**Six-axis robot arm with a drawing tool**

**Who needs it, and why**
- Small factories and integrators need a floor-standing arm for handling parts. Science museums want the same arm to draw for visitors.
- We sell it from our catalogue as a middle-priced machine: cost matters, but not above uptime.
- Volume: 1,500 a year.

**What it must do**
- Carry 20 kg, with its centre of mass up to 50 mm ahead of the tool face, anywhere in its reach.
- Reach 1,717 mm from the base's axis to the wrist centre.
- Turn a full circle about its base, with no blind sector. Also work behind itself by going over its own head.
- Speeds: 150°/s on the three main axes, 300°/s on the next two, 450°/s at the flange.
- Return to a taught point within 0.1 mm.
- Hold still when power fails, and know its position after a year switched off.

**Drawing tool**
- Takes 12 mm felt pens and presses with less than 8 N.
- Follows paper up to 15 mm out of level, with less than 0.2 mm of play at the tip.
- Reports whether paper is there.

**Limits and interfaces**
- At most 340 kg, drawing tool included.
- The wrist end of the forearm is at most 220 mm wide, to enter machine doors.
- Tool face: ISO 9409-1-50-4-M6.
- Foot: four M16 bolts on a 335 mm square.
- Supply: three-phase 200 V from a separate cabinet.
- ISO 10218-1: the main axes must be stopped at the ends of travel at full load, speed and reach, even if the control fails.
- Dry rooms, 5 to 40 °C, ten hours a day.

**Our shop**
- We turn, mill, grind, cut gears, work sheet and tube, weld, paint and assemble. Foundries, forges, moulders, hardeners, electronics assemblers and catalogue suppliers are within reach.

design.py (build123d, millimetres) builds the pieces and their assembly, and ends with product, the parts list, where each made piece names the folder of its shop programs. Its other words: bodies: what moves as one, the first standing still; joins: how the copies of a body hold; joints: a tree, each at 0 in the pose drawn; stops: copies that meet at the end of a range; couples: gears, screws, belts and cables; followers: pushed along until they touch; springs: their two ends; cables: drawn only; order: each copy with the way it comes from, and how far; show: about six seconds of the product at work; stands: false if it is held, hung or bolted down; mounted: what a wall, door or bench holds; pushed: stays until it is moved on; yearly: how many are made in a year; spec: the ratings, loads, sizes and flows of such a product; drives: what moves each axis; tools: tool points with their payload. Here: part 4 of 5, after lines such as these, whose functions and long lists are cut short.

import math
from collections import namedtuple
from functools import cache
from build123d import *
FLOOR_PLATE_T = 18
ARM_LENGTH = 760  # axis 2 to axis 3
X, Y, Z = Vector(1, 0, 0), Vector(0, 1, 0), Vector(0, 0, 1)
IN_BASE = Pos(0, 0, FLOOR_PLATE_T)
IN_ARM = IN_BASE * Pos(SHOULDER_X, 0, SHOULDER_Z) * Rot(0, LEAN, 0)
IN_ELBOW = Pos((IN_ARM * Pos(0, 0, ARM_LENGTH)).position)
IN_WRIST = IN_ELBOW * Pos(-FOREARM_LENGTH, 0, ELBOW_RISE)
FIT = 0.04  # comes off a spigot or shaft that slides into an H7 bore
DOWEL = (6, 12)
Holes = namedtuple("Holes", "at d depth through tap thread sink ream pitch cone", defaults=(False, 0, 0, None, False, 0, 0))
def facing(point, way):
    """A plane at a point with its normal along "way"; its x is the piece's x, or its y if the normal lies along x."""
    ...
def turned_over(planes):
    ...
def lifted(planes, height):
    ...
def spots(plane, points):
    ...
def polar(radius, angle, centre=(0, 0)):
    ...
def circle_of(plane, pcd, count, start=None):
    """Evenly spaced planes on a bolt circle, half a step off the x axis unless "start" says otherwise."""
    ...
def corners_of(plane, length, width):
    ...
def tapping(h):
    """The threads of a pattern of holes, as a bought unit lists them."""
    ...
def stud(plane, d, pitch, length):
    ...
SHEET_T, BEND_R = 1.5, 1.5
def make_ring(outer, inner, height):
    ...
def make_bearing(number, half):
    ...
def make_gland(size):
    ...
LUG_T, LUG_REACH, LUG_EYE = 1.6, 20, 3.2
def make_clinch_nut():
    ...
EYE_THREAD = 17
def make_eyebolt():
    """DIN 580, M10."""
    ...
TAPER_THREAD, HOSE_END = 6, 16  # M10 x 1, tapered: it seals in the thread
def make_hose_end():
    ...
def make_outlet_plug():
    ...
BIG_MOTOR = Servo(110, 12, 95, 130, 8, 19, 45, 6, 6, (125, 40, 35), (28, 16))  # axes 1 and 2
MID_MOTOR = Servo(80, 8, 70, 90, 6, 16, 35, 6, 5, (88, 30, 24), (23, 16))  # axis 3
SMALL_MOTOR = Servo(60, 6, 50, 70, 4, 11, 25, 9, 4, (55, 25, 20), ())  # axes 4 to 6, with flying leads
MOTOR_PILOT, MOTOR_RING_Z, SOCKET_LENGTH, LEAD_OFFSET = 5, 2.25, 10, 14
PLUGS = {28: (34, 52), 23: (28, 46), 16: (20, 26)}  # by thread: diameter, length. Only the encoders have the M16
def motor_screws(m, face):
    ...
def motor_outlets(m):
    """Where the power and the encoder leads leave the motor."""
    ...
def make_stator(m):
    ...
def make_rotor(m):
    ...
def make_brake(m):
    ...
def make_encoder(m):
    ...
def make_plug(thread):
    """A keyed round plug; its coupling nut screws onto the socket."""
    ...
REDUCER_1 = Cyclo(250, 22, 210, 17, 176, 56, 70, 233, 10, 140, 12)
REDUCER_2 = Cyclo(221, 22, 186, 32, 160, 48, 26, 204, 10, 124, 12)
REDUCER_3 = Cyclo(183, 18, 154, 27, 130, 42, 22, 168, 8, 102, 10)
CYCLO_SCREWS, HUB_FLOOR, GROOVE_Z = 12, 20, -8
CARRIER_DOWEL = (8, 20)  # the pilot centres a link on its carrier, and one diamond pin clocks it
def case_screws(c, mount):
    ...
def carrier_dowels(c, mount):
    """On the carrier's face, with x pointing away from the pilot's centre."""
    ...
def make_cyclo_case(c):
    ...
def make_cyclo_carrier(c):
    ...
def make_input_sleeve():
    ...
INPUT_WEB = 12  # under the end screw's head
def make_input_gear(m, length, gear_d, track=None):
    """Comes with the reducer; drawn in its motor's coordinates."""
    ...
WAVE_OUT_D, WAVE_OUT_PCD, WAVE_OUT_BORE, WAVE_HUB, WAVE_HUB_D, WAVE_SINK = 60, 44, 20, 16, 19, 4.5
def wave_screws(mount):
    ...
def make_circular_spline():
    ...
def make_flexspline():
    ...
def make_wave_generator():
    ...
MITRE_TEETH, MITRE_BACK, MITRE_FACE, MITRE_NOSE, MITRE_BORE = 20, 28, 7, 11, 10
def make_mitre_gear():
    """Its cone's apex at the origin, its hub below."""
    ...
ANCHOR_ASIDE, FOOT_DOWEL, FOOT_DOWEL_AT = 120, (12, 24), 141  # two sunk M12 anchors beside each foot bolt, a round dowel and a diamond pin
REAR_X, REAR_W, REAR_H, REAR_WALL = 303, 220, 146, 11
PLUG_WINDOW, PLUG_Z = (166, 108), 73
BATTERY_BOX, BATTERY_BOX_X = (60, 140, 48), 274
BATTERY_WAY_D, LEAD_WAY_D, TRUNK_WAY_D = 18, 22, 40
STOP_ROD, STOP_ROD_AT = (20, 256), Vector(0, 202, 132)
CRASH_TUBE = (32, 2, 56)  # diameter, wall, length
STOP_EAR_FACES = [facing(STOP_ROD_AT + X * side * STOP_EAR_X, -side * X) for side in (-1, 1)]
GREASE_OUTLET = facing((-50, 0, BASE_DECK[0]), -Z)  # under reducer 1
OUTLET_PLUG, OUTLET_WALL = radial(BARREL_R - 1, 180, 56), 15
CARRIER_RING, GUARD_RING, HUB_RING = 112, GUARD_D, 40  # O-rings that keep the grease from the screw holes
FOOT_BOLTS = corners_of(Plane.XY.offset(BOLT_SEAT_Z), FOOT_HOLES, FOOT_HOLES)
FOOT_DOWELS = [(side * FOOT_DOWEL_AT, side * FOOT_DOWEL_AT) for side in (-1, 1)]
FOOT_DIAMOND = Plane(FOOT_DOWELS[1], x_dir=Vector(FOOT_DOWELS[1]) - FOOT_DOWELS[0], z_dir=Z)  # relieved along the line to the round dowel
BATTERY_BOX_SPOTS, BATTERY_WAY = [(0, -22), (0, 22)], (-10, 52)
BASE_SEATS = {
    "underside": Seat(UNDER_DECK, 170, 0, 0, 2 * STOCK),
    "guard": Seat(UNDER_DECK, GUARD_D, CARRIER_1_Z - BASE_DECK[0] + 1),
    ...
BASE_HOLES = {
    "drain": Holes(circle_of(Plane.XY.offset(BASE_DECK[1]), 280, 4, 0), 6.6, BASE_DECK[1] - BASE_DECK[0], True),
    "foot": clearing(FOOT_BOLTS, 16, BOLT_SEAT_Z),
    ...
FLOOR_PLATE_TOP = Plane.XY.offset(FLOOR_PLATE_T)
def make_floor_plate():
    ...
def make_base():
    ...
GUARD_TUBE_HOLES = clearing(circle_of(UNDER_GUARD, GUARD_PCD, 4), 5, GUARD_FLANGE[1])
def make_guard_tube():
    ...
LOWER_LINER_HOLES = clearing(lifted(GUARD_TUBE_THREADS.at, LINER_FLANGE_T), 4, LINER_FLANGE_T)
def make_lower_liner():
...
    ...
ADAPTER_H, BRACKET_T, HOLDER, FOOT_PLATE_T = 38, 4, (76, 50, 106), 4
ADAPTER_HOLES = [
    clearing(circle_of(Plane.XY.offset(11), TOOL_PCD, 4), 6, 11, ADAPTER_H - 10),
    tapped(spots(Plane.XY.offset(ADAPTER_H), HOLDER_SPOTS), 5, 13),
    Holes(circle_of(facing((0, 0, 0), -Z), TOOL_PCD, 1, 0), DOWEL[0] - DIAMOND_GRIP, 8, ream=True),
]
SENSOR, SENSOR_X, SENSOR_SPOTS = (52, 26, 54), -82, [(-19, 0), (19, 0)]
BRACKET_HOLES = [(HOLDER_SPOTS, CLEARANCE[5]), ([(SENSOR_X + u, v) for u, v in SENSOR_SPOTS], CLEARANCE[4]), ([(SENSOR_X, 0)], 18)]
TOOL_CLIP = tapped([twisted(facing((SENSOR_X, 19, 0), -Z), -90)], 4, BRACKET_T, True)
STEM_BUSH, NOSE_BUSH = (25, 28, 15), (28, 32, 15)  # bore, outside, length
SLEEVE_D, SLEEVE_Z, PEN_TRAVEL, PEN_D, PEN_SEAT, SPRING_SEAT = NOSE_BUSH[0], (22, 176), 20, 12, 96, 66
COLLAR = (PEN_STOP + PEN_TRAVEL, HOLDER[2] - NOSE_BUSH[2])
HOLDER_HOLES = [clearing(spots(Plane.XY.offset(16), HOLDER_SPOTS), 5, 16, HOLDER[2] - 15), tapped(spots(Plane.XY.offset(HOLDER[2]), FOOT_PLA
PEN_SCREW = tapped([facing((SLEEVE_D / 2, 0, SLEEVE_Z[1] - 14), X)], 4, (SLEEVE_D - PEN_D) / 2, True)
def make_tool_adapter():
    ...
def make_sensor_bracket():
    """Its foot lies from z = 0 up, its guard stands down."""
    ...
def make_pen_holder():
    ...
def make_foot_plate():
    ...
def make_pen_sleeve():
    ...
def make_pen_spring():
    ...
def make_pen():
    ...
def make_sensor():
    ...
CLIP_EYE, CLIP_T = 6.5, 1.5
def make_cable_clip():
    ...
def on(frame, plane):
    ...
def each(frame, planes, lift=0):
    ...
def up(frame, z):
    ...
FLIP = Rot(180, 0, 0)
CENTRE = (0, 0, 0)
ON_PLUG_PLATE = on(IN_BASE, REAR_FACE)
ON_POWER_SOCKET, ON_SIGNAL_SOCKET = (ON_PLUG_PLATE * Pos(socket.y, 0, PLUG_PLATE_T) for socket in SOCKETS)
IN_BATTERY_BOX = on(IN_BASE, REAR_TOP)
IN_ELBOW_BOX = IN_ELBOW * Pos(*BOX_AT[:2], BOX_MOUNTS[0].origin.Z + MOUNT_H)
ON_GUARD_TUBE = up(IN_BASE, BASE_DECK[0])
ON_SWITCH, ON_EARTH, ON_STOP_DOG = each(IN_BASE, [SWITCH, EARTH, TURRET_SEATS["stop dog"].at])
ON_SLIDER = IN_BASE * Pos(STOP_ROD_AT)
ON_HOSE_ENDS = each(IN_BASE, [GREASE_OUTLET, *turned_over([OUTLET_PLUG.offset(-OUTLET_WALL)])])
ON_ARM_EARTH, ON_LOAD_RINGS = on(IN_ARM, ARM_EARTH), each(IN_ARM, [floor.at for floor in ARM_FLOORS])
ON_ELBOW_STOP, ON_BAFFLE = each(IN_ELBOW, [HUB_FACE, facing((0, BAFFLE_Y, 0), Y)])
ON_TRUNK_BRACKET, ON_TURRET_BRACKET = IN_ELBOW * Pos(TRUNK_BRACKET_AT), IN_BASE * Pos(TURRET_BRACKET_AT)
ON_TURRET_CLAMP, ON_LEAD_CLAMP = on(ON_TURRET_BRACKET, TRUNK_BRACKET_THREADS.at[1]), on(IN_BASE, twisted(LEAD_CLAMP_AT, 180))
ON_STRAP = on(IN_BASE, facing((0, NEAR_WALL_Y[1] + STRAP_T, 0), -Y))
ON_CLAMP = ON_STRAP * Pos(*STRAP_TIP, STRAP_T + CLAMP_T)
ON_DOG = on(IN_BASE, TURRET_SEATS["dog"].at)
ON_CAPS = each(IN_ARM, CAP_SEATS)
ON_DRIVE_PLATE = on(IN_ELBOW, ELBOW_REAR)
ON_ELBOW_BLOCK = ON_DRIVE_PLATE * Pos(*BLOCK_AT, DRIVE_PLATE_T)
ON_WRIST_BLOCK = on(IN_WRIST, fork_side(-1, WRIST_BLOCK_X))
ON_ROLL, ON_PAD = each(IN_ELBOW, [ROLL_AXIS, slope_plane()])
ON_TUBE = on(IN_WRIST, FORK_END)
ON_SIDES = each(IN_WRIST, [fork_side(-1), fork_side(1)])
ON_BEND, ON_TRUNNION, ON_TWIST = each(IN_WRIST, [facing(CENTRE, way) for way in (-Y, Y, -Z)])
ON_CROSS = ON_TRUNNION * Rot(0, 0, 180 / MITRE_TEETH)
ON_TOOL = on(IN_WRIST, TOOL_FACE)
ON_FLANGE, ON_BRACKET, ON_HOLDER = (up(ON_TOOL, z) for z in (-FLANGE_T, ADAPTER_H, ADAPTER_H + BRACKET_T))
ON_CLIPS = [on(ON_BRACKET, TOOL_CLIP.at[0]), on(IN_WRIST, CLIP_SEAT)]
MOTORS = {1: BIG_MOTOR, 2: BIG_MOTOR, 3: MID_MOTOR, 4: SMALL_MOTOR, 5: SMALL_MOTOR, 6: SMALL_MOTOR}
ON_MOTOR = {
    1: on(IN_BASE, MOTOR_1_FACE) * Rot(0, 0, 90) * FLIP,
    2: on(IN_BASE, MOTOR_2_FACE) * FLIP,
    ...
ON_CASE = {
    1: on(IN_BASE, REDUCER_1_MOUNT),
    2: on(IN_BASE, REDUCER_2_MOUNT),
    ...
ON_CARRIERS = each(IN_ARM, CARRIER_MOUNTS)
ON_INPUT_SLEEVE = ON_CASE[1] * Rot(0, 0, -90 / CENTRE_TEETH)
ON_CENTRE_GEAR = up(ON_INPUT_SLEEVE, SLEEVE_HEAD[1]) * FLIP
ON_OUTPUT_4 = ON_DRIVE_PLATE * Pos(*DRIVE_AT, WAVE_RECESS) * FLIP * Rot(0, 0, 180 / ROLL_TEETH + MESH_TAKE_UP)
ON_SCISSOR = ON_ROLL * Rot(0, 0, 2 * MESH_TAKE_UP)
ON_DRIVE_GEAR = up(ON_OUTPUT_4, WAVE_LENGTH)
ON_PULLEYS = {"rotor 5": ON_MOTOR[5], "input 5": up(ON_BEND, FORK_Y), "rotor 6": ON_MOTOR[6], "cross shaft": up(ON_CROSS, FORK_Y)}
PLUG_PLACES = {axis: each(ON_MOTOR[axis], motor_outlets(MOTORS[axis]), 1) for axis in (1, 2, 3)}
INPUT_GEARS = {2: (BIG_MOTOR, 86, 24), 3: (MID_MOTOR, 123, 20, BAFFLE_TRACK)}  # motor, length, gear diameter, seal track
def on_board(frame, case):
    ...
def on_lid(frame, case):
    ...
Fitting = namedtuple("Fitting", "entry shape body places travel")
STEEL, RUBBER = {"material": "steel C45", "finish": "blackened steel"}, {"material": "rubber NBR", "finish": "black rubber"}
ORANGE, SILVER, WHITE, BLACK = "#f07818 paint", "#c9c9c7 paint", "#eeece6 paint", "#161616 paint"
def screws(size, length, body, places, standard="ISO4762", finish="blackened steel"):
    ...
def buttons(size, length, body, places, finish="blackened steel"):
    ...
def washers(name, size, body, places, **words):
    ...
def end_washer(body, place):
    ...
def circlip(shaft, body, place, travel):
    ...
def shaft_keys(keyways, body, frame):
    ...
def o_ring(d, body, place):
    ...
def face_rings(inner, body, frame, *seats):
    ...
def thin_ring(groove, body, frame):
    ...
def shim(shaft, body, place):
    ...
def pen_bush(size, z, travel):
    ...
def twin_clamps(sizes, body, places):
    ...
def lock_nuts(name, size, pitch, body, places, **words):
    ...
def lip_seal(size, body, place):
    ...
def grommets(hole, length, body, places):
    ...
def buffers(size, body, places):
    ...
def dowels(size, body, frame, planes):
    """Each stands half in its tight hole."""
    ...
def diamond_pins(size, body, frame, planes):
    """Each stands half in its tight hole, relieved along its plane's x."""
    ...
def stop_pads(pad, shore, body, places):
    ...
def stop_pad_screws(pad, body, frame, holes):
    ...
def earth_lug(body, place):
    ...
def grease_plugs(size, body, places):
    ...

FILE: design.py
def box_fittings(name, case, body, frame, glands, size, lid_screw, lid_lift, more_standoffs=()):
    """What a sheet box carries: clinch nuts, standoffs, glands and the screws of its board and lid."""
    walls = turned_over(lifted(case_holes(case)[0].at, -SHEET_T))
    return {
        f"{name} clinch nut": Fitting({"bought": "CLINCH M4"}, make_clinch_nut, body, each(frame, walls), 5),
        f"{name} standoff": Fitting({"bought": f"STANDOFF M3x{STANDOFF_H}"}, lambda: make_ring(STANDOFF_D, 3, STANDOFF_H), body, each(frame, [*standoff_planes(case), *more_standoffs]), 12),
        f"{name} gland": Fitting({"bought": f"GLAND M{size}", "finish": "black plastic"}, lambda: make_gland(size), body, each(frame, glands), 12),
        f"{name} gland nut": lock_nuts("gland lock nut", size, 1.5, body, each(frame, turned_over(lifted(glands, -SHEET_T))), material="PA6", finish="black plastic"),
        f"{name} board screw": buttons(3, 8, body, each(on_board(frame, case), spots(Plane.XY, board_holes(case)), BOARD_T)),
        f"{name} lid screw": buttons(4, lid_screw, body, each(on_lid(frame, case), lid_holes(case)[0].at, lid_lift)),
    }


def motor_fixing(axis, length, body):
    m = MOTORS[axis]
    return screws(m.screw, length, body, each(ON_MOTOR[axis], motor_screws(m, facing((0, 0, -m.flange), -Z))))


def case_fixing(axis, c, length, body):
    return screws(c.case_screw, length, body, each(ON_CASE[axis], case_screws(c, Plane.XY), c.flange_t))


def pulley_screw(body):
    return buttons(4, 10, body, [up(ON_PULLEYS[body], PULLEY_TOP + PULLEY_FLANGE_T)])


def mitre_nose(frame):
    return up(frame, MITRE_NOSE) * FLIP


WAVE_END = WAVE_HUB + 0.3
ON_CATCHES = each(on_lid(IN_ELBOW_BOX, ELBOW_CASE), catch_planes(ELBOW_CASE._replace(catches=(0,)), lid_size(ELBOW_CASE)[1], ELBOW_CASE.drop))
PLATE_SCREWS = [p for axis in (5, 6) for p in each(ON_MOTOR[axis], corners_of(Plane.XY, *PLATE_SLOTS), MOTOR_PLATE_T)]
STOP_SCREW_TIPS = [facing((p.origin.X, STOP_ROD_AT.Y + (STOP_ROD[0] - FIT) / 2, p.origin.Z), Y) for p in BASE_HOLES["stop rod screws"].at]
TAPER_STUD = stud(facing(CENTRE, -Z), 10, 1, TAPER_THREAD)
FITTINGS = {
    "Foot dowel": dowels(FOOT_DOWEL, "frame", Pos(), spots(FLOOR_PLATE_TOP, FOOT_DOWELS[:1])),
    "Foot diamond pin": diamond_pins(FOOT_DOWEL, "frame", Pos(), [FOOT_DIAMOND.offset(FLOOR_PLATE_T)]),
    "Base carrier dowel": diamond_pins(CARRIER_DOWEL, "frame", ON_CASE[1], carrier_dowels(REDUCER_1, Plane.XY)),
    "Grease hose end": Fitting({"bought": "grease hose end M10x1 taper", "material": "steel C45", "finish": "zinc steel", "threads": [TAPER_STUD]}, make_hose_end, "frame", ON_HOSE_ENDS, 12),
    "Grease outlet plug": Fitting({"bought": "screw plug M10x1 taper", "material": "PA6", "finish": "#c0281e plastic", "threads": [TAPER_STUD]}, make_outlet_plug, "frame", [on(IN_BASE, OUTLET_PLUG)], 12),
    "Stop rod": Fitting(
        {"bought": "hardened and ground shaft {} x {}, hard-chromed".format(*STOP_ROD), "material": "bearing steel 100Cr6", "finish": "chrome"},
        make_stop_rod, "frame", [on(ON_SLIDER, facing((-STOP_ROD[1] / 2, 0, 0), X))], STOP_ROD[1] + 10,
    ),
    "Crash tube": Fitting(
        {"bought": "aluminium crash tube {} x {} x {}, folds at 26 kN over 35".format(*CRASH_TUBE), "material": "aluminium 5052-H32", "finish": "aluminium"},
        make_crash_tube, "frame", each(IN_BASE, STOP_EAR_FACES), 45,
    ),
    "Stop rod screw": screws(8, 10, "frame", each(IN_BASE, STOP_SCREW_TIPS, 10), "ISO4026"),
    "Foot washer": washers("ISO7089 M16", (30, 17, 3), "frame", each(IN_BASE, FOOT_BOLTS), finish=ORANGE),
    "Foot bolt": screws(16, 40, "frame", each(IN_BASE, FOOT_BOLTS, 3), "ISO4017", ORANGE),
    "Base carrier ring": face_rings(CARRIER_RING, "frame", IN_BASE, BASE_SEATS["carrier ring"]),
    "Guard tube ring": face_rings(GUARD_RING, "frame", IN_BASE, BASE_SEATS["guard ring"]),
    "Switch nut": lock_nuts("sensor lock nut", 12, 1, "frame", [ON_SWITCH], material="brass C360", finish="nickel"),
    "Earth lug": earth_lug("frame", ON_EARTH),
    "Earth screw": screws(6, 10, "frame", [up(ON_EARTH, LUG_T)], finish="zinc steel"),
    "Base carrier screw": screws(12, 40, "frame", each(IN_BASE, BASE_HOLES["carrier"].at)),
    "Guard tube screw": screws(5, 16, "frame", each(ON_GUARD_TUBE, GUARD_TUBE_HOLES.at)),
    "Liner screw": buttons(4, 10, "frame", each(ON_GUARD_TUBE, LOWER_LINER_HOLES.at)),
    "Plug plate screw": screws(5, 12, "frame", each(IN_BASE, BASE_HOLES["plate"].at, PLUG_PLATE_T)),
    "Socket screw": screws(4, 8, "frame", each(ON_PLUG_PLATE, PLUG_PLATE_THREADS.at, SOCKET_FOOT)),
    "Battery box screw": buttons(5, 10, "frame", each(IN_BASE, BASE_HOLES["box"].at, SHEET_T)),
    "Battery box grommet": grommets(BATTERY_WAY_D, 12, "frame", each(IN_BASE, BASE_HOLES["way"].at, SHEET_T)),
    "Battery screw": buttons(3, 8, "frame", each(IN_BATTERY_BOX, BATTERY_PACK_HOLES.at, PACK_EAR[1])),
    **box_fittings("Battery box", BATTERY_CASE, "frame", IN_BATTERY_BOX, BATTERY_GLANDS, 12, 6, 0, lifted(BATTERY_PACK_HOLES.at, -SHEET_T)),
    "Turret seal": lip_seal(SEAL_1, "turret", up(IN_BASE, GEAR_ROOM_Z + SEAL_1[2]) * FLIP)._replace(travel=65),
    "Turret reducer ring": o_ring(REDUCER_1.body_d, "turret", up(ON_CASE[1], GROOVE_Z) * FLIP),
    "Turret reducer screw": case_fixing(1, REDUCER_1, 40, "turret"),
    "Centre gear screw": screws(5, 16, "centre gear", each(ON_CENTRE_GEAR, CENTRE_GEAR_HOLES.at)),
    "Pinion washer": washers("washer 6.4 x 25 x 2", (25, 6.4, 2), "rotor 1", [up(ON_MOTOR[1], PINION.outside[1][1])], **STEEL),
    "Pinion screw": buttons(6, 16, "rotor 1", [up(ON_MOTOR[1], PINION.outside[1][1] + 2)]),
    "Turret motor ring": o_ring(BIG_MOTOR.pilot, "turret", up(ON_MOTOR[1], MOTOR_RING_Z)),
    "Turret motor screw": motor_fixing(1, 25, "turret")._replace(travel=220),
    "Dog screw": screws(6, 16, "turret", [up(ON_DOG, DOG_SEAT)]),
    "Eyebolt": Fitting({"bought": "eyebolt DIN 580 M10", "material": "steel C45", "finish": ORANGE, "threads": [stud(facing(CENTRE, -Z), 10, 1.5, EYE_THREAD)]}, make_eyebolt, "turret", each(IN_BASE, TURRET_HOLES["eyes"].at), 22),
    "Grease plug": grease_plugs(10, "turret", each(IN_BASE, GREASE_PORTS + DECK_PORTS)),
    "Strap screw": buttons(5, 16, "turret", each(IN_BASE, TURRET_HOLES["strap"].at)),
    "Clamp screw": screws(5, 20, "turret", [ON_CLAMP]),
    "Turret grommet": grommets(TRUNK_WAY_D, FAR_WALL_Y[1] - FAR_WALL_Y[0], "turret", [on(IN_BASE, TRUNK_WAY.offset(FAR_WALL_Y[0] - FAR_WALL_Y[1])) * FLIP]),
    "Turret bracket screw": screws(6, 14, "turret", each(ON_TURRET_BRACKET, TRUNK_BRACKET_HOLES.at)),
    "Turret trunk clamp": twin_clamps(TRUNK_D, "turret", [ON_TURRET_CLAMP]),
    "Turret trunk clamp screw": screws(5, 30, "turret", [up(ON_TURRET_CLAMP, TRUNK_CLAMP[2])]),
    "Lead clamp": twin_clamps(LEAD_D, "turret", [ON_LEAD_CLAMP]),
    "Lead clamp screw": screws(5, 35, "turret", [up(ON_LEAD_CLAMP, TRUNK_CLAMP[2])]),
    "Front stop buffer": stop_pads(FRONT_STOP.pad, 92, "turret", [on(IN_BASE, pad_seat(FRONT_STOP))]),
    "Back stop buffer": stop_pads(BACK_STOP.pad, 92, "turret", [on(IN_BASE, pad_seat(BACK_STOP))]),
    "Stop buffer screw": stop_pad_screws(BACK_STOP.pad, "turret", IN_BASE, TURRET_HOLES["stop pads"]),
    "Shoulder reducer ring": o_ring(REDUCER_2.body_d, "turret", up(ON_CASE[2], GROOVE_Z) * FLIP),
    "Shoulder reducer screw": case_fixing(2, REDUCER_2, 40, "turret"),
    "Shoulder motor ring": o_ring(BIG_MOTOR.pilot, "turret", up(ON_MOTOR[2], MOTOR_RING_Z)),
    "Shoulder motor screw": motor_fixing(2, 25, "turret"),
    "Shoulder gear screw": screws(6, 25, "rotor 2", [up(ON_MOTOR[2], BIG_MOTOR.reach + INPUT_WEB)]),
    "Arm hub ring": face_rings(HUB_RING, "lower arm", IN_ARM, *ARM_RING_SEATS),
    "Shoulder carrier dowel": diamond_pins(CARRIER_DOWEL, "lower arm", ON_CARRIERS[0], carrier_dowels(REDUCER_2, Plane.XY)),
    "Elbow carrier dowel": diamond_pins(CARRIER_DOWEL, "lower arm", ON_CARRIERS[1], carrier_dowels(REDUCER_3, Plane.XY)),
    "Shoulder carrier screw": screws(12, 45, "lower arm", each(IN_ARM, ARM_HOLES["carrier 2"].at, LOAD_RING_T)),
    "Elbow carrier screw": screws(10, 45, "lower arm", each(IN_ARM, ARM_HOLES["carrier 3"].at, LOAD_RING_T)),
    "Arm grease plug": grease_plugs(10, "lower arm", each(IN_ARM, ARM_HOLES["outlets"].at)),
    "Arm earth lug": earth_lug("lower arm", ON_ARM_EARTH),
    "Arm earth screw": screws(6, 10, "lower arm", [up(ON_ARM_EARTH, LUG_T)], finish="zinc steel"),
    "Arm cap screw": screws(5, 16, "lower arm", [p for cap in ON_CAPS for p in each(cap, CAP_SCREWS)]),
    "Arm cap grommet": grommets(TRUNK_WAY_D, CAP_WALL, "lower arm", [up(cap, CAP_CROWN) for cap in ON_CAPS]),
    "Elbow reducer ring": o_ring(REDUCER_3.body_d, "elbow", up(ON_CASE[3], GROOVE_Z) * FLIP),
    "Elbow reducer screw": case_fixing(3, REDUCER_3, 35, "elbow"),
    "Elbow motor ring": o_ring(MID_MOTOR.pilot, "elbow", up(ON_MOTOR[3], MOTOR_RING_Z)),
    "Elbow motor screw": motor_fixing(3, 20, "elbow")._replace(travel=150),
    "Elbow grease plug": grease_plugs(10, "elbow", each(IN_ELBOW, HUB_PORTS)),
    "Elbow gear screw": screws(5, 25, "rotor 3", [up(ON_MOTOR[3], MID_MOTOR.reach + INPUT_WEB)]),
    "Elbow pad screw": screws(5, 16, "elbow", each(ON_PAD, spots(Plane.XY, PAD_SCREWS), PAD[2] / 2)),
    "Baffle seal": lip_seal(BAFFLE_SEAL, "elbow", up(ON_BAFFLE, BAFFLE[1] - BAFFLE_SEAL[2])),
    "Elbow stop buffer": stop_pads(ELBOW_STOP.pad, 95, "elbow", each(ON_ELBOW_STOP, stop_faces(ELBOW_STOP))),
    "Elbow stop buffer screw": stop_pad_screws(ELBOW_STOP.pad, "elbow", ON_ELBOW_STOP, stop_holes(ELBOW_STOP)["pads"]),
    "Elbow stop dowel": dowels(ELBOW_STOP.dowel, "elbow", IN_ELBOW, ELBOW_HOLES["stop dowels"].at),
    "Elbow stop screw": screws(ELBOW_STOP.size, 40, "elbow", each(ON_ELBOW_STOP, stop_holes(ELBOW_STOP)["screws"].at))._replace(travel=60),
    "Trunk bracket screw": screws(6, 14, "elbow", each(ON_TRUNK_BRACKET, TRUNK_BRACKET_HOLES.at)),
    "Trunk clamp": twin_clamps(TRUNK_D, "elbow", each(ON_TRUNK_BRACKET, TRUNK_BRACKET_THREADS.at)),
    "Trunk clamp screw": screws(5, 30, "elbow", each(ON_TRUNK_BRACKET, TRUNK_BRACKET_THREADS.at, TRUNK_CLAMP[2])),
    "Roll cap screw": screws(5, 25, "elbow", each(ON_ROLL, ROLL_CAP_HOLES.at)),
    "Front roll seal": lip_seal(FRONT_SEAL, "elbow", up(ON_ROLL, ROLL_CAP_X[0])),
    "Rear roll seal": lip_seal(REAR_SEAL, "elbow", up(ON_ROLL, TUBE_X[1]) * FLIP),
    "Mesh dowel": dowels(MESH_DOWEL, "elbow", IN_ELBOW, ELBOW_HOLES["mesh dowels"].at),
    "Jack screw": screws(5, 12, "elbow", each(ON_DRIVE_PLATE, [JACK_SCREW], 12 - JACK_REACH), "ISO4026"),
    "Drive plate screw": screws(6, 16, "elbow", each(ON_DRIVE_PLATE, DRIVE_PLATE_HOLES["housing"].at)),
    "Roll reducer screw": screws(4, 40, "elbow", each(ON_CASE[4], wave_screws(Plane.XY))),
    "Roll motor ring": thin_ring(MOTOR_4_GROOVE, "elbow", ON_DRIVE_PLATE),
    "Roll grease plug": grease_plugs(5, "elbow", [on(ON_DRIVE_PLATE, ROLL_GREASE_PORT)]),
    "Roll motor screw": motor_fixing(4, 12, "elbow"),
    "Roll motor washer": end_washer("rotor 4", up(ON_MOTOR[4], SMALL_MOTOR.shoulder + WAVE_END)),
    "Roll motor end screw": buttons(4, 10, "rotor 4", [up(ON_MOTOR[4], SMALL_MOTOR.shoulder + WAVE_END + 1)]),
    "Drive gear screw": screws(5, 16, "drive gear", each(ON_DRIVE_GEAR, DRIVE_GEAR_HOLES.at)),
    "Elbow connector screw": screws(4, 12, "elbow", each(ON_ELBOW_BLOCK, spots(Plane.XY, BLOCK_SPOTS), BLOCK_FOOT)),
    "Rear cover screw": screws(5, 16, "elbow", each(IN_ELBOW, COVER_SCREWS), "ISO10642"),
    "Trunk entry": Fitting({"bought": "split cable entry frame with clamping grommets {} and {}".format(*TRUNK_D), "material": "PA6", "finish": "black plastic"}, make_entry_frame, "elbow", [ON_DRIVE_PLATE * Pos(*ENTRY_AT, DRIVE_PLATE_T)], 40),
    "Trunk entry screw": screws(4, 35, "elbow", each(ON_DRIVE_PLATE, DRIVE_PLATE_HOLES["entry"].at, ENTRY_FOOT)),
    "Rear cover grommet": grommets(LEAD_WAY_D, COVER_BOSS, "elbow", each(IN_ELBOW, COVER_WAYS.values())),
    "Box mount": buffers((20, MOUNT_H), "elbow", each(IN_ELBOW, BOX_MOUNTS)),
    "Elbow box screw": buttons(6, 8, "elbow", each(IN_ELBOW_BOX, spots(Plane.XY, BOX_MOUNT_SPOTS), SHEET_T)),
    **box_fittings("Elbow box", ELBOW_CASE, "elbow", IN_ELBOW_BOX, BOX_GLANDS, 16, 10, CATCH[2]),
    "Lead coupler": washers("in-line plug and socket M8, 30 V 3 A", LEAD_COUPLER, "elbow", each(IN_ELBOW_BOX, BOX_GLANDS[1:2], LEAD_COUPLER_OUT), material="PA6", finish="white plastic"),
    "Roll shaft screw": screws(6, 16, "forearm", each(ON_ROLL, ROLL_SHAFT_HOLES.at)),
    "Roll nut": Fitting(
        {"bought": "self-locking bearing nut M{}x{}".format(*ROLL_NUT), **STEEL, "threads": tapping(Holes([Plane.XY.offset(ROLL_NUT[3])], 0, 0, tap=ROLL_NUT[0], thread=ROLL_NUT[3], pitch=ROLL_NUT[1]))},
        make_roll_nut, "forearm", [up(ON_ROLL, ROLL_NUT_X)], 150,
    ),
    "Scissor spring": Fitting(
        {"bought": "spring wire pin EN 10270-1 DH {} x {}, ground to m6".format(*SCISSOR_PIN), "material": "spring steel", "finish": "steel"},
        make_scissor_spring, "forearm", [up(ON_ROLL, ROLL_GEAR_X[1] - SCISSOR_LEVER - SCISSOR_GRIP) * place for place in PolarLocations(SCISSOR_PCD / 2, SCISSOR_PINS, 180 / SCISSOR_PINS)], SCISSOR_PIN[1],
    ),
    "Roll gear circlip": circlip(42, "forearm", up(ON_ROLL, SCISSOR_END), 55),
    "Forearm tube dowel": diamond_pins(DOWEL, "forearm", ON_TUBE, TUBE_DOWELS),

    "Forearm grommet": grommets(TRUNK_WAY_D, FOREARM_WALL - FOREARM_TUBE.start, "forearm", [up(ON_TUBE, FOREARM_TUBE.start) * FLIP]),
    "Roll gear key": shaft_keys([ROLL_KEY], "forearm", ON_ROLL),
    "Forearm tube screw": screws(6, 25, "forearm", each(ON_TUBE, circle_of(Plane.XY, FOREARM_PCD, 8), FOREARM_WALL)),
    "Motor plate washer": washers("ISO7089 M5", (10, 5.3, 1), "forearm", PLATE_SCREWS),
    "Motor plate screw": screws(5, 16, "forearm", [up(p, 1) for p in PLATE_SCREWS]),
    "Bend motor screw": motor_fixing(5, 10, "forearm"),
    "Twist motor screw": motor_fixing(6, 10, "forearm"),
    "Bend motor end screw": pulley_screw("rotor 5"),
    "Twist motor end screw": pulley_screw("rotor 6"),
    "Bend pulley screw": pulley_screw("input 5"),
    "Cross pulley screw": pulley_screw("cross shaft"),
    "Fork connector screw": screws(4, 12, "forearm", each(ON_WRIST_BLOCK, spots(Plane.XY, WRIST_BLOCK_SPOTS), BLOCK_FOOT)),
    "Side cover screw": screws(4, 20, "forearm", [p for side in ON_SIDES for p in each(side, SIDE_COVER_HOLES.at, GASKET_T)]),
    "Cable clip screw": buttons(4, 8, "forearm", [up(ON_CLIPS[1], CLIP_T)]),
    "Bend seal": lip_seal(BEND_SEAL, "forearm", up(ON_SIDES[0], INPUT_CAP.inside[0][1]) * FLIP),
    "Bend grease plug": grease_plugs(6, "forearm", each(ON_SIDES[0], INPUT_CAP_HOLES[2].at)),
    "Input cap ring": thin_ring(INPUT_CAP_GROOVE, "forearm", ON_SIDES[0]),
    "Input cap screw": screws(5, 16, "forearm", each(ON_SIDES[0], INPUT_CAP_HOLES[0].at)),
    "Bend reducer screw": screws(4, 40, "forearm", each(ON_CASE[5], wave_screws(Plane.XY))),
    "Bend generator key": shaft_keys(BEND_KEYS[:1], "input 5", ON_BEND),
    "Bend pulley key": shaft_keys([PULLEY_KEY], "input 5", ON_BEND),
    "Bend shaft circlip": circlip(11, "input 5", up(ON_BEND, WAVE_5_CLIP + CIRCLIPS[11][2]) * FLIP, 32),
    "Wrist screw": screws(5, 12, "wrist", each(IN_WRIST, WRIST_HOLES["output"].at)),
    "Wrist grease plug": grease_plugs(6, "wrist", each(IN_WRIST, WRIST_PORTS, -1)),
    "Bend output ring": thin_ring(WRIST_GROOVES["output"], "wrist", IN_WRIST),
    "Trunnion ring": thin_ring(WRIST_GROOVES["trunnion"], "wrist", IN_WRIST),
    "Bearing plate ring": thin_ring(BEARING_PLATE_GROOVES[0], "wrist", ON_TWIST),
    "Twist reducer ring": thin_ring(BEARING_PLATE_GROOVES[1], "wrist", ON_TWIST),
    "Cross seal": lip_seal(CROSS_SEAL, "wrist", up(ON_TRUNNION, CROSS_SEAL_Y + CROSS_SEAL[2]) * FLIP),
    "Trunnion screw": screws(4, 12, "wrist", each(ON_TRUNNION, TRUNNION_HOLES.at)),
    "Trunnion circlip": circlip(60, "wrist", up(ON_TRUNNION, TRUNNION_CLIP), 35),
    "Cross mitre key": shaft_keys([MITRE_KEY], "cross shaft", ON_CROSS),
    "Cross pulley key": shaft_keys([PULLEY_KEY], "cross shaft", ON_CROSS),
    "Cross mitre shim": shim(MITRE_BORE, "cross shaft", up(ON_CROSS, INNER_BEARING) * FLIP),
    "Cross mitre washer": end_washer("cross shaft", mitre_nose(ON_CROSS)),
    "Cross mitre screw": buttons(4, 10, "cross shaft", [up(mitre_nose(ON_CROSS), 1)]),
    "Twist mitre key": shaft_keys([MITRE_KEY], "input 6", ON_TWIST),
    "Twist generator key": shaft_keys(TWIST_KEYS[1:], "input 6", ON_TWIST),
    "Twist mitre shim": shim(MITRE_BORE, "input 6", up(ON_TWIST, INNER_BEARING) * FLIP),
    "Twist generator shim": shim(SMALL_MOTOR.shaft, "input 6", up(ON_TWIST, TWIST_BEARING + BEARING_W)),
    "Twist mitre washer": end_washer("input 6", mitre_nose(ON_TWIST)),
    "Twist mitre screw": buttons(4, 10, "input 6", [up(mitre_nose(ON_TWIST), 1)]),
    "Twist generator washer": end_washer("input 6", up(ON_CASE[6], WAVE_END)),
    "Twist generator screw": buttons(4, 10, "input 6", [up(ON_CASE[6], WAVE_END + 1)]),
    "Twist reducer screw": screws(4, 45, "wrist", each(IN_WRIST, WAVE_6_SCREWS)),
    "Twist reducer short screw": screws(4, 35, "wrist", each(IN_WRIST, WAVE_6_SHORT_SCREWS)),
    "Flange ring": thin_ring(TOOL_FLANGE_GROOVE, "flange", ON_FLANGE),
    "Flange screw": screws(5, 16, "flange", each(ON_FLANGE, TOOL_FLANGE_HOLES[0].at)),
    "Flange grease plug": grease_plugs(6, "flange", each(ON_FLANGE, TOOL_FLANGE_HOLES[3].at)),
    "Tool clip screw": buttons(4, 6, "flange", [up(ON_CLIPS[0], CLIP_T)]),
    "Tool dowel": diamond_pins(DOWEL, "flange", ON_TOOL, ADAPTER_HOLES[2].at),
    "Adapter screw": screws(6, 20, "flange", each(ON_TOOL, ADAPTER_HOLES[0].at)),
    "Holder screw": screws(5, 30, "flange", each(ON_HOLDER, HOLDER_HOLES[0].at))._replace(travel=125),
    "Sensor screw": screws(4, 12, "flange", each(ON_BRACKET, spots(Plane.XY, BRACKET_HOLES[1][0]), BRACKET_T)),
    "Foot plate screw": buttons(4, 12, "flange", each(ON_HOLDER, HOLDER_HOLES[1].at, FOOT_PLATE_T)),
    "Stem bush": pen_bush(STEM_BUSH, SLEEVE_Z[0], 90),
    "Nose bush": pen_bush(NOSE_BUSH, COLLAR[1], 90),
    "Pen screw": screws(4, 8, "pen", each(ON_HOLDER, PEN_SCREW.at, -0.05), "ISO4026"),
}


def fitted(name):
    fitting = FITTINGS[name]
    return [place * fitting.shape() for place in fitting.places]


def copies(*names):
    """Copy names: all copies of a fitting, the first of any other piece, and a name with its number as it stands."""
    count = lambda name: len(FITTINGS[name].places) if name in FITTINGS else 1
    return [copy for name in names for copy in ([name] if name[0] == "@" or name[-2] == "-" else [f"{name}-{k + 1}" for k in range(count(name))])]


def xyz(vector):
    return [round(v, 3) + 0.0 for v in Vector(vector)]


def along(frame):
    return frame.z_axis.direction


def stack(frame, *sizes):
    return [frame * Pos(0, 0, z) for z in sizes]


SMALL_BEARINGS = [up(ON_BEND, OUTER_BEARING_Y), *stack(ON_CROSS, INNER_BEARING, OUTER_BEARING_Y), *stack(ON_TWIST, INNER_BEARING, TWIST_BEARING)]
ON_PILOT_BEARING = up(ON_BEND, BEND_SHAFT.start)
ON_TRUNNION_BEARING = up(ON_TRUNNION, FORK_GAP / 2)
ON_FRONT_BEARING, ON_REAR_BEARING = stack(ON_ROLL, FRONT_BEARING_X, REAR_BEARING_X)
ON_GENERATORS = [up(ON_MOTOR[4], SMALL_MOTOR.shoulder), ON_CASE[5], ON_CASE[6]]
BELT_Z = PULLEY_FLOOR + 1

if __name__ == "__main__":
    arm_cap, side_cover, side_gasket, motor_plate = make_arm_cap(), make_side_cover(), make_side_gasket(), make_motor_plate()
    pulley, pulley_flange, trunk_bracket = make_pulley(), make_pulley_flange(), make_trunk_bracket()
    assembly = Compound(children=[
        Pos() * make_floor_plate(),  # Floor plate-1
        IN_BASE * make_base(),  # Base-1
        ON_GUARD_TUBE * make_guard_tube(),  # Guard tube-1
        ON_GUARD_TUBE * make_lower_liner(),  # Lower liner-1
        ON_GUARD_TUBE * make_upper_liner(),  # Upper liner-1
        ON_PLUG_PLATE * make_plug_plate(),  # Plug plate-1
        ON_POWER_SOCKET * make_socket_housing(POWER_SOCKET),  # Power socket-1
        up(ON_POWER_SOCKET, SOCKET_H) * make_plug_hood(POWER_SOCKET),  # Power plug-1
        ON_SIGNAL_SOCKET * make_socket_housing(SIGNAL_SOCKET),  # Base socket-1
        up(ON_SIGNAL_SOCKET, SOCKET_H) * make_plug_hood(SIGNAL_SOCKET),  # Base plug-1
        ON_SLIDER * make_stop_slider(),  # Stop slider-1
        ON_SWITCH * make_switch(),  # Zone switch-1
        IN_BATTERY_BOX * make_battery_box(),  # Battery box-1
        on_lid(IN_BATTERY_BOX, BATTERY_CASE) * make_battery_lid(),  # Battery lid-1
        on_board(IN_BATTERY_BOX, BATTERY_CASE) * make_backup_board(),  # Backup board-1
        on(IN_BATTERY_BOX, BATTERY_PACK_AT) * make_battery_pack(),  # Battery pack-1
        IN_BASE * make_turret(),  # Turret-1
        ON_CASE[1] * make_cyclo_case(REDUCER_1),  # Turret reducer case-1
        ON_CASE[1] * make_cyclo_carrier(REDUCER_1),  # Turret reducer carrier-1
        ON_INPUT_SLEEVE * make_input_sleeve(),  # Turret reducer input-1
        ON_CENTRE_GEAR * make_centre_gear(),  # Centre gear-1
        ON_MOTOR[1] * make_pinion(),  # Pinion-1
        ON_DOG * make_limit_dog(),  # Limit dog-1
        ON_STOP_DOG * make_stop_dog(),  # Stop dog-1
        ON_STRAP * make_harness_strap(),  # Harness strap-1
        ON_CLAMP * make_cable_clamp(),  # Cable clamp-1
        *[ON_MOTOR[axis] * make_stator(BIG_MOTOR) for axis in (1, 2)],  # Large stator
        *[ON_MOTOR[axis] * make_rotor(BIG_MOTOR) for axis in (1, 2)],  # Large rotor
        *[ON_MOTOR[axis] * make_brake(BIG_MOTOR) for axis in (1, 2)],  # Large brake
        *[ON_MOTOR[axis] * make_encoder(BIG_MOTOR) for axis in (1, 2)],  # Large encoder
        *[PLUG_PLACES[axis][0] * make_plug(28) for axis in (1, 2)],  # Large plug
        PLUG_PLACES[3][0] * make_plug(23),  # Medium plug-1
        *[PLUG_PLACES[axis][1] * make_plug(16) for axis in (1, 2, 3)],  # Small plug
        ON_CASE[2] * make_cyclo_case(REDUCER_2),  # Shoulder reducer case-1
        ON_CARRIERS[0] * make_cyclo_carrier(REDUCER_2),  # Shoulder reducer carrier-1
        ON_MOTOR[2] * make_input_gear(*INPUT_GEARS[2]),  # Shoulder reducer input-1
        IN_ARM * make_lower_arm(),  # Lower arm-1
        *[place * arm_cap for place in ON_CAPS],  # Arm cap
        ON_LOAD_RINGS[0] * make_shoulder_load_ring(),  # Shoulder load ring-1
        ON_LOAD_RINGS[1] * make_elbow_load_ring(),  # Elbow load ring-1
        IN_ELBOW * make_elbow_housing(),  # Elbow housing-1
        ON_BAFFLE * make_grease_baffle(),  # Grease baffle-1
        ON_ELBOW_STOP * make_elbow_stop_block(),  # Elbow stop block-1
        *[place * trunk_bracket for place in (ON_TRUNK_BRACKET, ON_TURRET_BRACKET)],  # Trunk bracket
        ON_CASE[3] * make_cyclo_case(REDUCER_3),  # Elbow reducer case-1
        ON_CARRIERS[1] * make_cyclo_carrier(REDUCER_3),  # Elbow reducer carrier-1
        ON_MOTOR[3] * make_input_gear(*INPUT_GEARS[3]),  # Elbow reducer input-1
        ON_MOTOR[3] * make_stator(MID_MOTOR),  # Medium stator-1
        ON_MOTOR[3] * make_rotor(MID_MOTOR),  # Medium rotor-1
        ON_MOTOR[3] * make_brake(MID_MOTOR),  # Medium brake-1
        ON_MOTOR[3] * make_encoder(MID_MOTOR),  # Medium encoder-1
        on(IN_ELBOW, FILLER) * make_filler_plug(),  # Filler plug-1
        ON_PAD * make_elbow_pad(),  # Elbow pad-1
        ON_DRIVE_PLATE * make_drive_plate(),  # Drive plate-1
        ON_ELBOW_BLOCK * make_connector_block(BLOCK, BLOCK_SPOTS, BLOCK_WING, BLOCK_SNOUT),  # Elbow connector-1
        IN_ELBOW * make_rear_cover(),  # Rear cover-1
        IN_ELBOW_BOX * make_elbow_box(),  # Elbow box-1
        on_lid(IN_ELBOW_BOX, ELBOW_CASE) * make_elbow_lid(),  # Elbow lid-1
        *[place * make_catch() for place in ON_CATCHES],  # Lid catch
        on_board(IN_ELBOW_BOX, ELBOW_CASE) * make_tool_board(),  # Tool board-1
        *[ON_MOTOR[axis] * make_stator(SMALL_MOTOR) for axis in (4, 5, 6)],  # Small stator
        *[ON_MOTOR[axis] * make_rotor(SMALL_MOTOR) for axis in (4, 5, 6)],  # Small rotor
        *[ON_MOTOR[axis] * make_brake(SMALL_MOTOR) for axis in (4, 5, 6)],  # Small brake
        *[ON_MOTOR[axis] * make_encoder(SMALL_MOTOR) for axis in (4, 5, 6)],  # Small encoder
        *[ON_CASE[axis] * make_circular_spline() for axis in (4, 5)],  # Circular spline
        *[place * make_flexspline() for place in (ON_OUTPUT_4, ON_CASE[5])],  # Flexspline
        *[place * make_wave_generator() for place in ON_GENERATORS[:2]],  # Wave generator
        ON_CASE[6] * make_circular_spline(),  # Twist circular spline-1
        ON_CASE[6] * make_flexspline(),  # Twist flexspline-1
        ON_GENERATORS[2] * make_wave_generator(),  # Twist wave generator-1
        ON_DRIVE_GEAR * make_drive_gear(),  # Drive gear-1
        ON_ROLL * make_roll_gear(),  # Roll gear-1
        ON_SCISSOR * make_scissor_gear(),  # Scissor gear-1
        ON_ROLL * make_roll_shaft(),  # Roll shaft-1
        ON_ROLL * make_roll_cap(),  # Roll cap-1
        ON_FRONT_BEARING * make_bearing(7013, "inner"),  # Front bearing inner-1
        ON_FRONT_BEARING * make_bearing(7013, "outer"),  # Front bearing outer-1
        ON_REAR_BEARING * make_bearing(7010, "inner"),  # Rear bearing inner-1
        ON_REAR_BEARING * make_bearing(7010, "outer"),  # Rear bearing outer-1
        ON_TUBE * make_forearm_tube(),  # Forearm tube-1
        IN_WRIST * make_fork(),  # Fork-1
        *[side * side_gasket for side in ON_SIDES],  # Side gasket
        *[up(side, GASKET_T) * side_cover for side in ON_SIDES],  # Side cover
        *[ON_MOTOR[axis] * motor_plate for axis in (5, 6)],  # Motor plate
        *[place * pulley for place in ON_PULLEYS.values()],  # Pulley
        *[up(place, PULLEY_TOP) * pulley_flange for place in ON_PULLEYS.values()],  # Pulley flange
        up(ON_SIDES[0], BELT_Z) * make_belt(MOTOR_X[-1]),  # Bend belt-1
        up(ON_SIDES[1], BELT_Z) * make_belt(MOTOR_X[1]),  # Twist belt-1
        ON_WRIST_BLOCK * make_connector_block(WRIST_BLOCK, WRIST_BLOCK_SPOTS),  # Fork connector-1
        *[place * make_cable_clip() for place in ON_CLIPS],  # Cable clip
        ON_SIDES[0] * make_input_cap(),  # Input cap-1
        ON_BEND * make_bend_shaft(),  # Bend shaft-1
        IN_WRIST * make_wrist_body(),  # Wrist body-1
        ON_TRUNNION * make_trunnion(),  # Trunnion-1
        ON_CROSS * make_cross_shaft(),  # Cross shaft-1
        ON_TWIST * make_twist_shaft(),  # Twist shaft-1
        ON_TWIST * make_bearing_plate(),  # Bearing plate-1
        *[place * FLIP * make_mitre_gear() for place in (ON_CROSS, ON_TWIST)],  # Mitre gear
        *[place * make_bearing(6901, "inner") for place in SMALL_BEARINGS],  # Shaft bearing inner
        *[place * make_bearing(6901, "outer") for place in SMALL_BEARINGS],  # Shaft bearing outer
        ON_PILOT_BEARING * make_bearing(698, "inner"),  # Pilot bearing inner-1
        ON_PILOT_BEARING * make_bearing(698, "outer"),  # Pilot bearing outer-1
        ON_TRUNNION_BEARING * make_bearing(6912, "inner"),  # Trunnion bearing inner-1
        ON_TRUNNION_BEARING * make_bearing(6912, "outer"),  # Trunnion bearing outer-1
        ON_FLANGE * make_tool_flange(),  # Tool flange-1
        ON_TOOL * make_tool_adapter(),  # Tool adapter-1
        ON_BRACKET * make_sensor_bracket(),  # Sensor bracket-1
        ON_BRACKET * Pos(SENSOR_X, 0) * FLIP * make_sensor(),  # Paper sensor-1
        ON_HOLDER * make_pen_holder(),  # Pen holder-1
        ON_HOLDER * make_pen_spring(),  # Pen spring-1
        up(ON_HOLDER, HOLDER[2]) * make_foot_plate(),  # Foot plate-1
        ON_HOLDER * make_pen_sleeve(),  # Pen sleeve-1
        up(ON_HOLDER, PEN_SEAT) * make_pen(),  # Pen-1
        *fitted("Foot dowel"),  # Foot dowel
        *fitted("Foot diamond pin"),  # Foot diamond pin
        *fitted("Base carrier dowel"),  # Base carrier dowel
        *fitted("Grease hose end"),  # Grease hose end
        *fitted("Grease outlet plug"),  # Grease outlet plug
        *fitted("Stop rod"),  # Stop rod
        *fitted("Crash tube"),  # Crash tube
        *fitted("Stop rod screw"),  # Stop rod screw
        *fitted("Foot washer"),  # Foot washer
        *fitted("Foot bolt"),  # Foot bolt
        *fitted("Base carrier ring"),  # Base carrier ring
        *fitted("Guard tube ring"),  # Guard tube ring
        *fitted("Switch nut"),  # Switch nut
        *fitted("Earth lug"),  # Earth lug
        *fitted("Earth screw"),  # Earth screw
        *fitted("Base carrier screw"),  # Base carrier screw
        *fitted("Guard tube screw"),  # Guard tube screw
        *fitted("Liner screw"),  # Liner screw
        *fitted("Plug plate screw"),  # Plug plate screw
        *fitted("Socket screw"),  # Socket screw
        *fitted("Battery box screw"),  # Battery box screw
        *fitted("Battery box grommet"),  # Battery box grommet
        *fitted("Battery screw"),  # Battery screw
        *fitted("Battery box clinch nut"),  # Battery box clinch nut
        *fitted("Battery box standoff"),  # Battery box standoff
        *fitted("Battery box gland"),  # Battery box gland
        *fitted("Battery box gland nut"),  # Battery box gland nut
        *fitted("Battery box board screw"),  # Battery box board screw
        *fitted("Battery box lid screw"),  # Battery box lid screw
        *fitted("Turret seal"),  # Turret seal
        *fitted("Turret reducer ring"),  # Turret reducer ring
        *fitted("Turret reducer screw"),  # Turret reducer screw
        *fitted("Centre gear screw"),  # Centre gear screw
        *fitted("Pinion washer"),  # Pinion washer
        *fitted("Pinion screw"),  # Pinion screw
        *fitted("Turret motor ring"),  # Turret motor ring
        *fitted("Turret motor screw"),  # Turret motor screw
        *fitted("Dog screw"),  # Dog screw
        *fitted("Eyebolt"),  # Eyebolt
        *fitted("Grease plug"),  # Grease plug
        *fitted("Strap screw"),  # Strap screw
        *fitted("Clamp screw"),  # Clamp screw
        *fitted("Turret grommet"),  # Turret grommet
        *fitted("Turret bracket screw"),  # Turret bracket screw
        *fitted("Turret trunk clamp"),  # Turret trunk clamp
        *fitted("Turret trunk clamp screw"),  # Turret trunk clamp screw
        *fitted("Lead clamp"),  # Lead clamp
        *fitted("Lead clamp screw"),  # Lead clamp screw
        *fitted("Front stop buffer"),  # Front stop buffer
        *fitted("Back stop buffer"),  # Back stop buffer
        *fitted("Stop buffer screw"),  # Stop buffer screw
        *fitted("Shoulder reducer ring"),  # Shoulder reducer ring
        *fitted("Shoulder reducer screw"),  # Shoulder reducer screw
        *fitted("Shoulder motor ring"),  # Shoulder motor ring
        *fitted("Shoulder motor screw"),  # Shoulder motor screw
        *fitted("Shoulder gear screw"),  # Shoulder gear screw
        *fitted("Arm hub ring"),  # Arm hub ring
        *fitted("Shoulder carrier dowel"),  # Shoulder carrier dowel
        *fitted("Elbow carrier dowel"),  # Elbow carrier dowel
        *fitted("Shoulder carrier screw"),  # Shoulder carrier screw
        *fitted("Elbow carrier screw"),  # Elbow carrier screw
        *fitted("Arm grease plug"),  # Arm grease plug
        *fitted("Arm earth lug"),  # Arm earth lug
        *fitted("Arm earth screw"),  # Arm earth screw
        *fitted("Arm cap screw"),  # Arm cap screw
        *fitted("Arm cap grommet"),  # Arm cap grommet
        *fitted("Elbow reducer ring"),  # Elbow reducer ring
        *fitted("Elbow reducer screw"),  # Elbow reducer screw
        *fitted("Elbow motor ring"),  # Elbow motor ring
        *fitted("Elbow motor screw"),  # Elbow motor screw
        *fitted("Elbow grease plug"),  # Elbow grease plug
        *fitted("Elbow gear screw"),  # Elbow gear screw
        *fitted("Elbow pad screw"),  # Elbow pad screw
        *fitted("Baffle seal"),  # Baffle seal
        *fitted("Elbow stop buffer"),  # Elbow stop buffer
        *fitted("Elbow stop buffer screw"),  # Elbow stop buffer screw
        *fitted("Elbow stop dowel"),  # Elbow stop dowel
        *fitted("Elbow stop screw"),  # Elbow stop screw
        *fitted("Trunk bracket screw"),  # Trunk bracket screw
        *fitted("Trunk clamp"),  # Trunk clamp
        *fitted("Trunk clamp screw"),  # Trunk clamp screw
        *fitted("Roll cap screw"),  # Roll cap screw
        *fitted("Front roll seal"),  # Front roll seal
        *fitted("Rear roll seal"),  # Rear roll seal
        *fitted("Mesh dowel"),  # Mesh dowel
        *fitted("Jack screw"),  # Jack screw
        *fitted("Drive plate screw"),  # Drive plate screw
        *fitted("Roll reducer screw"),  # Roll reducer screw
        *fitted("Roll motor ring"),  # Roll motor ring
        *fitted("Roll grease plug"),  # Roll grease plug
        *fitted("Roll motor screw"),  # Roll motor screw
        *fitted("Roll motor washer"),  # Roll motor washer
        *fitted("Roll motor end screw"),  # Roll motor end screw
        *fitted("Drive gear screw"),  # Drive gear screw
        *fitted("Elbow connector screw"),  # Elbow connector screw
        *fitted("Rear cover screw"),  # Rear cover screw
        *fitted("Trunk entry"),  # Trunk entry
        *fitted("Trunk entry screw"),  # Trunk entry screw
        *fitted("Rear cover grommet"),  # Rear cover grommet
        *fitted("Box mount"),  # Box mount
        *fitted("Elbow box screw"),  # Elbow box screw
        *fitted("Elbow box clinch nut"),  # Elbow box clinch nut
        *fitted("Elbow box standoff"),  # Elbow box standoff
        *fitted("Elbow box gland"),  # Elbow box gland
        *fitted("Elbow box gland nut"),  # Elbow box gland nut
        *fitted("Elbow box board screw"),  # Elbow box board screw
        *fitted("Elbow box lid screw"),  # Elbow box lid screw
        *fitted("Lead coupler"),  # Lead coupler
        *fitted("Roll shaft screw"),  # Roll shaft screw
        *fitted("Roll nut"),  # Roll nut
        *fitted("Scissor spring"),  # Scissor spring
        *fitted("Roll gear circlip"),  # Roll gear circlip
        *fitted("Forearm tube dowel"),  # Forearm tube dowel
        *fitted("Forearm grommet"),  # Forearm grommet
        *fitted("Roll gear key"),  # Roll gear key
        *fitted("Forearm tube screw"),  # Forearm tube screw
        *fitted("Motor plate washer"),  # Motor plate washer
        *fitted("Motor plate screw"),  # Motor plate screw
        *fitted("Bend motor screw"),  # Bend motor screw
        *fitted("Twist motor screw"),  # Twist motor screw
        *fitted("Bend motor end screw"),  # Bend motor end screw
        *fitted("Twist motor end screw"),  # Twist motor end screw
        *fitted("Bend pulley screw"),  # Bend pulley screw
        *fitted("Cross pulley screw"),  # Cross pulley screw
        *fitted("Fork connector screw"),  # Fork connector screw
        *fitted("Side cover screw"),  # Side cover screw
        *fitted("Cable clip screw"),  # Cable clip screw
        *fitted("Bend seal"),  # Bend seal
        *fitted("Bend grease plug"),  # Bend grease plug
        *fitted("Input cap ring"),  # Input cap ring
        *fitted("Input cap screw"),  # Input cap screw
        *fitted("Bend reducer screw"),  # Bend reducer screw
        *fitted("Bend generator key"),  # Bend generator key
        *fitted("Bend pulley key"),  # Bend pulley key
        *fitted("Bend shaft circlip"),  # Bend shaft circlip
        *fitted("Wrist screw"),  # Wrist screw
        *fitted("Wrist grease plug"),  # Wrist grease plug
        *fitted("Bend output ring"),  # Bend output ring
        *fitted("Trunnion ring"),  # Trunnion ring
        *fitted("Bearing plate ring"),  # Bearing plate ring
        *fitted("Twist reducer ring"),  # Twist reducer ring
        *fitted("Cross seal"),  # Cross seal
        *fitted("Trunnion screw"),  # Trunnion screw
        *fitted("Trunnion circlip"),  # Trunnion circlip
        *fitted("Cross mitre key"),  # Cross mitre key
        *fitted("Cross pulley key"),  # Cross pulley key
        *fitted("Cross mitre shim"),  # Cross mitre shim
        *fitted("Cross mitre washer"),  # Cross mitre washer
        *fitted("Cross mitre screw"),  # Cross mitre screw
        *fitted("Twist mitre key"),  # Twist mitre key
        *fitted("Twist generator key"),  # Twist generator key
        *fitted("Twist mitre shim"),  # Twist mitre shim
        *fitted("Twist generator shim"),  # Twist generator shim
        *fitted("Twist mitre washer"),  # Twist mitre washer
        *fitted("Twist mitre screw"),  # Twist mitre screw
        *fitted("Twist generator washer"),  # Twist generator washer
        *fitted("Twist generator screw"),  # Twist generator screw
        *fitted("Twist reducer screw"),  # Twist reducer screw
        *fitted("Twist reducer short screw"),  # Twist reducer short screw
        *fitted("Flange ring"),  # Flange ring
        *fitted("Flange screw"),  # Flange screw
        *fitted("Flange grease plug"),  # Flange grease plug
        *fitted("Tool clip screw"),  # Tool clip screw
        *fitted("Tool dowel"),  # Tool dowel
        *fitted("Adapter screw"),  # Adapter screw
        *fitted("Holder screw"),  # Holder screw
        *fitted("Sensor screw"),  # Sensor screw
        *fitted("Foot plate screw"),  # Foot plate screw
        *fitted("Stem bush"),  # Stem bush
        *fitted("Nose bush"),  # Nose bush
        *fitted("Pen screw"),  # Pen screw
    ])

# ---------------------------------------------------------------- cables

# The harness is of torsion cable for 360 degrees a metre. Its cables lie loose side by side and turn in liners and grommets; they are clamped only far from the axes:
# behind the base's sockets, on the turret's far wall, strap and bracket, and on the elbow's bracket. The tie in the middle of the lower arm isn't drawn
# So axes 1, 2 and 3 each twist 0.7 m or more, by 260 degrees a metre at most. In the liners the bundle lays up by half a turn, at 11 degrees,
# which draws 4 mm from the bows under the deck. The harness of axis 4 twists over 0.7 m too, from the rear cover to the grommet in the forearm tube.
# It is made and tested whole: the sockets' snap-in modules and the coded plugs pass every cable way one after another, and the split grommets go on last.
FRAMES = {"frame": IN_BASE, "turret": IN_BASE, "lower arm": IN_ARM, "elbow": IN_ELBOW, "forearm": IN_WRIST, "wrist": IN_WRIST, "flange": IN_WRIST}


def way(body, *points, frame=None):
    return [(body, ((frame or FRAMES[body]) * Pos(*p)).position) for p in points]


def cable(d, *runs, finish="black rubber"):
    """A cable along straight runs; each corner is a bend of 3.1 diameters' radius, or more where the cable lies free."""
    corners = [corner for run in runs for corner in run]
    points = [p for _, p in corners]
    ways = [(b - a).normalized() for a, b in zip(points, points[1:])]
    turns = [0, *(math.tan(math.radians(a.get_angle(b)) / 2) for a, b in zip(ways, ways[1:])), 0]
    room = [(b - a).length / (t + u + 1e-6) for a, b, t, u in zip(points, points[1:], turns, turns[1:])]
    through = [(corners[0][0], points[0], ways[0])]
    for k, (body, corner) in enumerate(corners[1:-1], 1):
        radius = min(room[k - 1], room[k], (3.1 if isinstance(body, str) else 100) * d)
        body, reach = body if isinstance(body, str) else body[0], radius * turns[k]
        for point, heading in ((corner - ways[k - 1] * reach, ways[k - 1]), (corner + ways[k] * reach, ways[k])):
            if (point - through[-1][1]).length > 2:
                through.append((body, point, heading))
    through = [p for p in through if (p[1] - points[-1]).length > 2] + [(corners[-1][0], points[-1], ways[-1])]
    return {"d": d, "finish": finish, "through": [[body, xyz(point), xyz(heading)] for body, point, heading in through]}


def free(body, *points):
    return [((body,), p) for body, p in way(body, *points)]


def plug_end(axis, which, body, out=0):
    return way(body, (0, 0, PLUGS[MOTORS[axis].sockets[which]][1] + out), frame=PLUG_PLACES[axis][which])


def lead_end(axis, which, body, out=0):
    return way(body, (0, 0, 3 + out), frame=on(ON_MOTOR[axis], motor_outlets(MOTORS[axis])[which]))

def riser(socket, level, z, x, y):
    """From a socket of the base, in a bow of slack under its deck at the height z, and up the guard tube."""
    pin, bow = (REAR_X + PLUG_PLATE_T - SOCKET_BACK, socket.y, PLUG_Z + CABLE_PITCH * socket.cut[1] * level), math.copysign(118, socket.y)
    return way("frame", pin, (245, *pin[1:]), (125, socket.y, z), (85, bow, z), (x, bow, z), (x, y, z))


def trunk(which, level, z, x, y):
    """From the base through the turret's far wall, into the lower arm on axis 2 and out on axis 3, across its plane in the clamps, and behind the box into the rear cover."""
    gate, entry, inside = TRUNK_WAY.origin, (COVER_X + ENTRY[2] / 2, ENTRY_AT[0] + ENTRY_ASIDE[which]), sum(ARM_Y) / 2
    held_x, _, held_z = TURRET_BRACKET_AT + (TRUNK_ASIDE[which], 0, TRUNK_CLAMP[2] / 2)
    aside, outside, across, over = (5.5, -8.5)[which], 318 + 16 * which, CROSSING[0] + TRUNK_ASIDE[which], 305
    in_arm = [(-36 + 1.5 * aside, inside, 170), (-36, inside + 1.5 * aside, ARM_LENGTH / 2), (-36 - 1.5 * aside, inside, ARM_LENGTH - 170)]
    return cable(
        TRUNK_D[which],
        riser(SOCKETS[which], level, z, x, y),
        way("turret", (x, y, gate.Z + aside), (gate.X, 70, gate.Z + aside), (gate.X, 115, gate.Z + aside), (held_x, 225 - 55 * which, held_z), (held_x, outside, held_z)),
        way("lower arm", (aside, outside, 0), (aside, inside, 0), *in_arm, (-aside, inside, ARM_LENGTH), (-aside, outside, ARM_LENGTH)),
        way("elbow", (across, outside, CROSSING[1]), (across, 96 + 18 * which, CROSSING[1]), (across + 55, 118 + 18 * which, over), (*entry, over), (*entry, BLOCK_AT[1] + BLOCK_WING[3])),
    )


HOOD_END = REAR_X + PLUG_PLATE_T + SOCKET_H + HOOD_H
LINE_D = 5  # the lines of the battery box


def over_header(header, *heights):
    """Points over the middle of a header of the backup board, by their height above the board."""
    x, y, _ = Vector(BATTERY_CASE.board_at) + header.at + X * HEADER_PITCH * (header.ways - 1) / 2
    return way("frame", *((x, y, STANDOFF_H + BOARD_T + z) for z in heights), frame=IN_BATTERY_BOX)


def box_riser(lane, height):
    """From the harness behind the signal socket up into the battery box, in one of three lanes through its grommet."""
    x, y, z = BATTERY_BOX_X + BATTERY_WAY[0], BATTERY_WAY[1] + lane * LINE_D, PLUG_Z + 28
    return way("frame", (REAR_X + PLUG_PLATE_T - SOCKET_BACK, y, z), (x, y, z), (x, y, REAR_H + height))


def past_board(gland, lane, height):
    """From the harness over the backup board to the line of a gland."""
    _, y, z = BATTERY_GLANDS[gland].origin
    return box_riser(lane, height) + way("frame", (BATTERY_WAY[0], y, z), frame=IN_BATTERY_BOX)


def exhibit_line(inside, gland, loop, socket):
    """From inside the battery box out through a gland, round a loop of slack, into a plug of the base."""
    outside = way("frame", (0, 0, 40), frame=on(IN_BATTERY_BOX, BATTERY_GLANDS[gland]))
    return cable(LINE_D, inside, outside, free("frame", *loop), way("frame", (HOOD_END - 34, SOCKETS[socket].y - 21, PLUG_Z - 12)))


def supply_cable(socket, reach):
    """From a plug of the base into the floor duct that leads to the cabinet."""
    y = SOCKETS[socket].y
    return cable(20, way("frame", (HOOD_END, y, PLUG_Z), (HOOD_END + reach, y, PLUG_Z), (HOOD_END + reach, y, -FLOOR_PLATE_T)))


def earth_leads():
    """From the lug on the base into the floor duct, and from the power trunk to the lug in the lower arm; the motors' earth cores bond the other links."""
    lug = lambda body, frame, out: way(body, (0, LUG_REACH, LUG_EYE), (0, LUG_REACH + out, LUG_EYE), frame=frame)
    return [
        cable(5, lug("frame", ON_EARTH, 30), way("frame", (275, -140, -FLOOR_PLATE_T)), finish="grey rubber"),
        cable(4, lug("lower arm", ON_ARM_EARTH, 12), way("lower arm", (-36, 176, 45), (-36, 176, 120), (-28, 187, 170)), finish="green rubber"),
    ]


def grease_hose():
    (x, _, _), z = GREASE_OUTLET.origin, OUTLET_PLUG.origin.Z
    ends = [way("frame", (0, 0, HOSE_END), frame=place) for place in ON_HOSE_ENDS]
    return cable(6, ends[0], way("frame", (x, 0, z)), ends[1], finish="white plastic")


def sensor_line():
    """From the elbow box to the paper sensor. The loop behind the fork's one clip is the slack for axis 4; the coil ahead of it draws out by 500 for axes 5 and 6."""
    gland = (IN_ELBOW.inverse() * IN_ELBOW_BOX * BOX_GLANDS[0].location).position
    clip, radius, pitch, turns = CLIP_SEAT.offset(CLIP_EYE).origin, 17, 22, 9
    loop = free("forearm", (480, -10, 135), (465, -35, 62), (372, -50, 66), (360, clip.Y, 152), (320, clip.Y, 152))
    first = cable(4.5, way("elbow", (-150, 0, BOX_AT[2] + 13), (-150, 0, gland.Z), (gland.X - 55, 0, gland.Z)), loop, way("forearm", (320, clip.Y, clip.Z), (clip.X - 8, clip.Y, clip.Z)))
    coil, start_x = [], clip.X - 34
    for k in range(4 * turns + 1):
        y, z = polar(radius, 90 * k - 90, (clip.Y - 7, clip.Z + radius - 2))
        coil.append(["forearm", xyz(way("forearm", (start_x - pitch * k / 4, y, z))[0][1]), xyz(Vector(-pitch / math.tau, *polar(radius, 90 * k)).normalized())])
    lead_x, nose = start_x - pitch * turns - 16, free("wrist", (-25, -28, 62), (-62, -20, 23), (-62, -30, -40))
    tool = way("flange", (45, 0, 55), (45, 0, CLIP_EYE), (SENSOR[1] / 2 - TOOL_CLIP.at[0].origin.Y, 0, CLIP_EYE), frame=ON_CLIPS[0])
    last = cable(4.5, way("forearm", (lead_x, clip.Y + 5, clip.Z), (12, clip.Y + 10, clip.Z)), nose, tool)
    return first | {"through": first["through"] + coil + last["through"]}
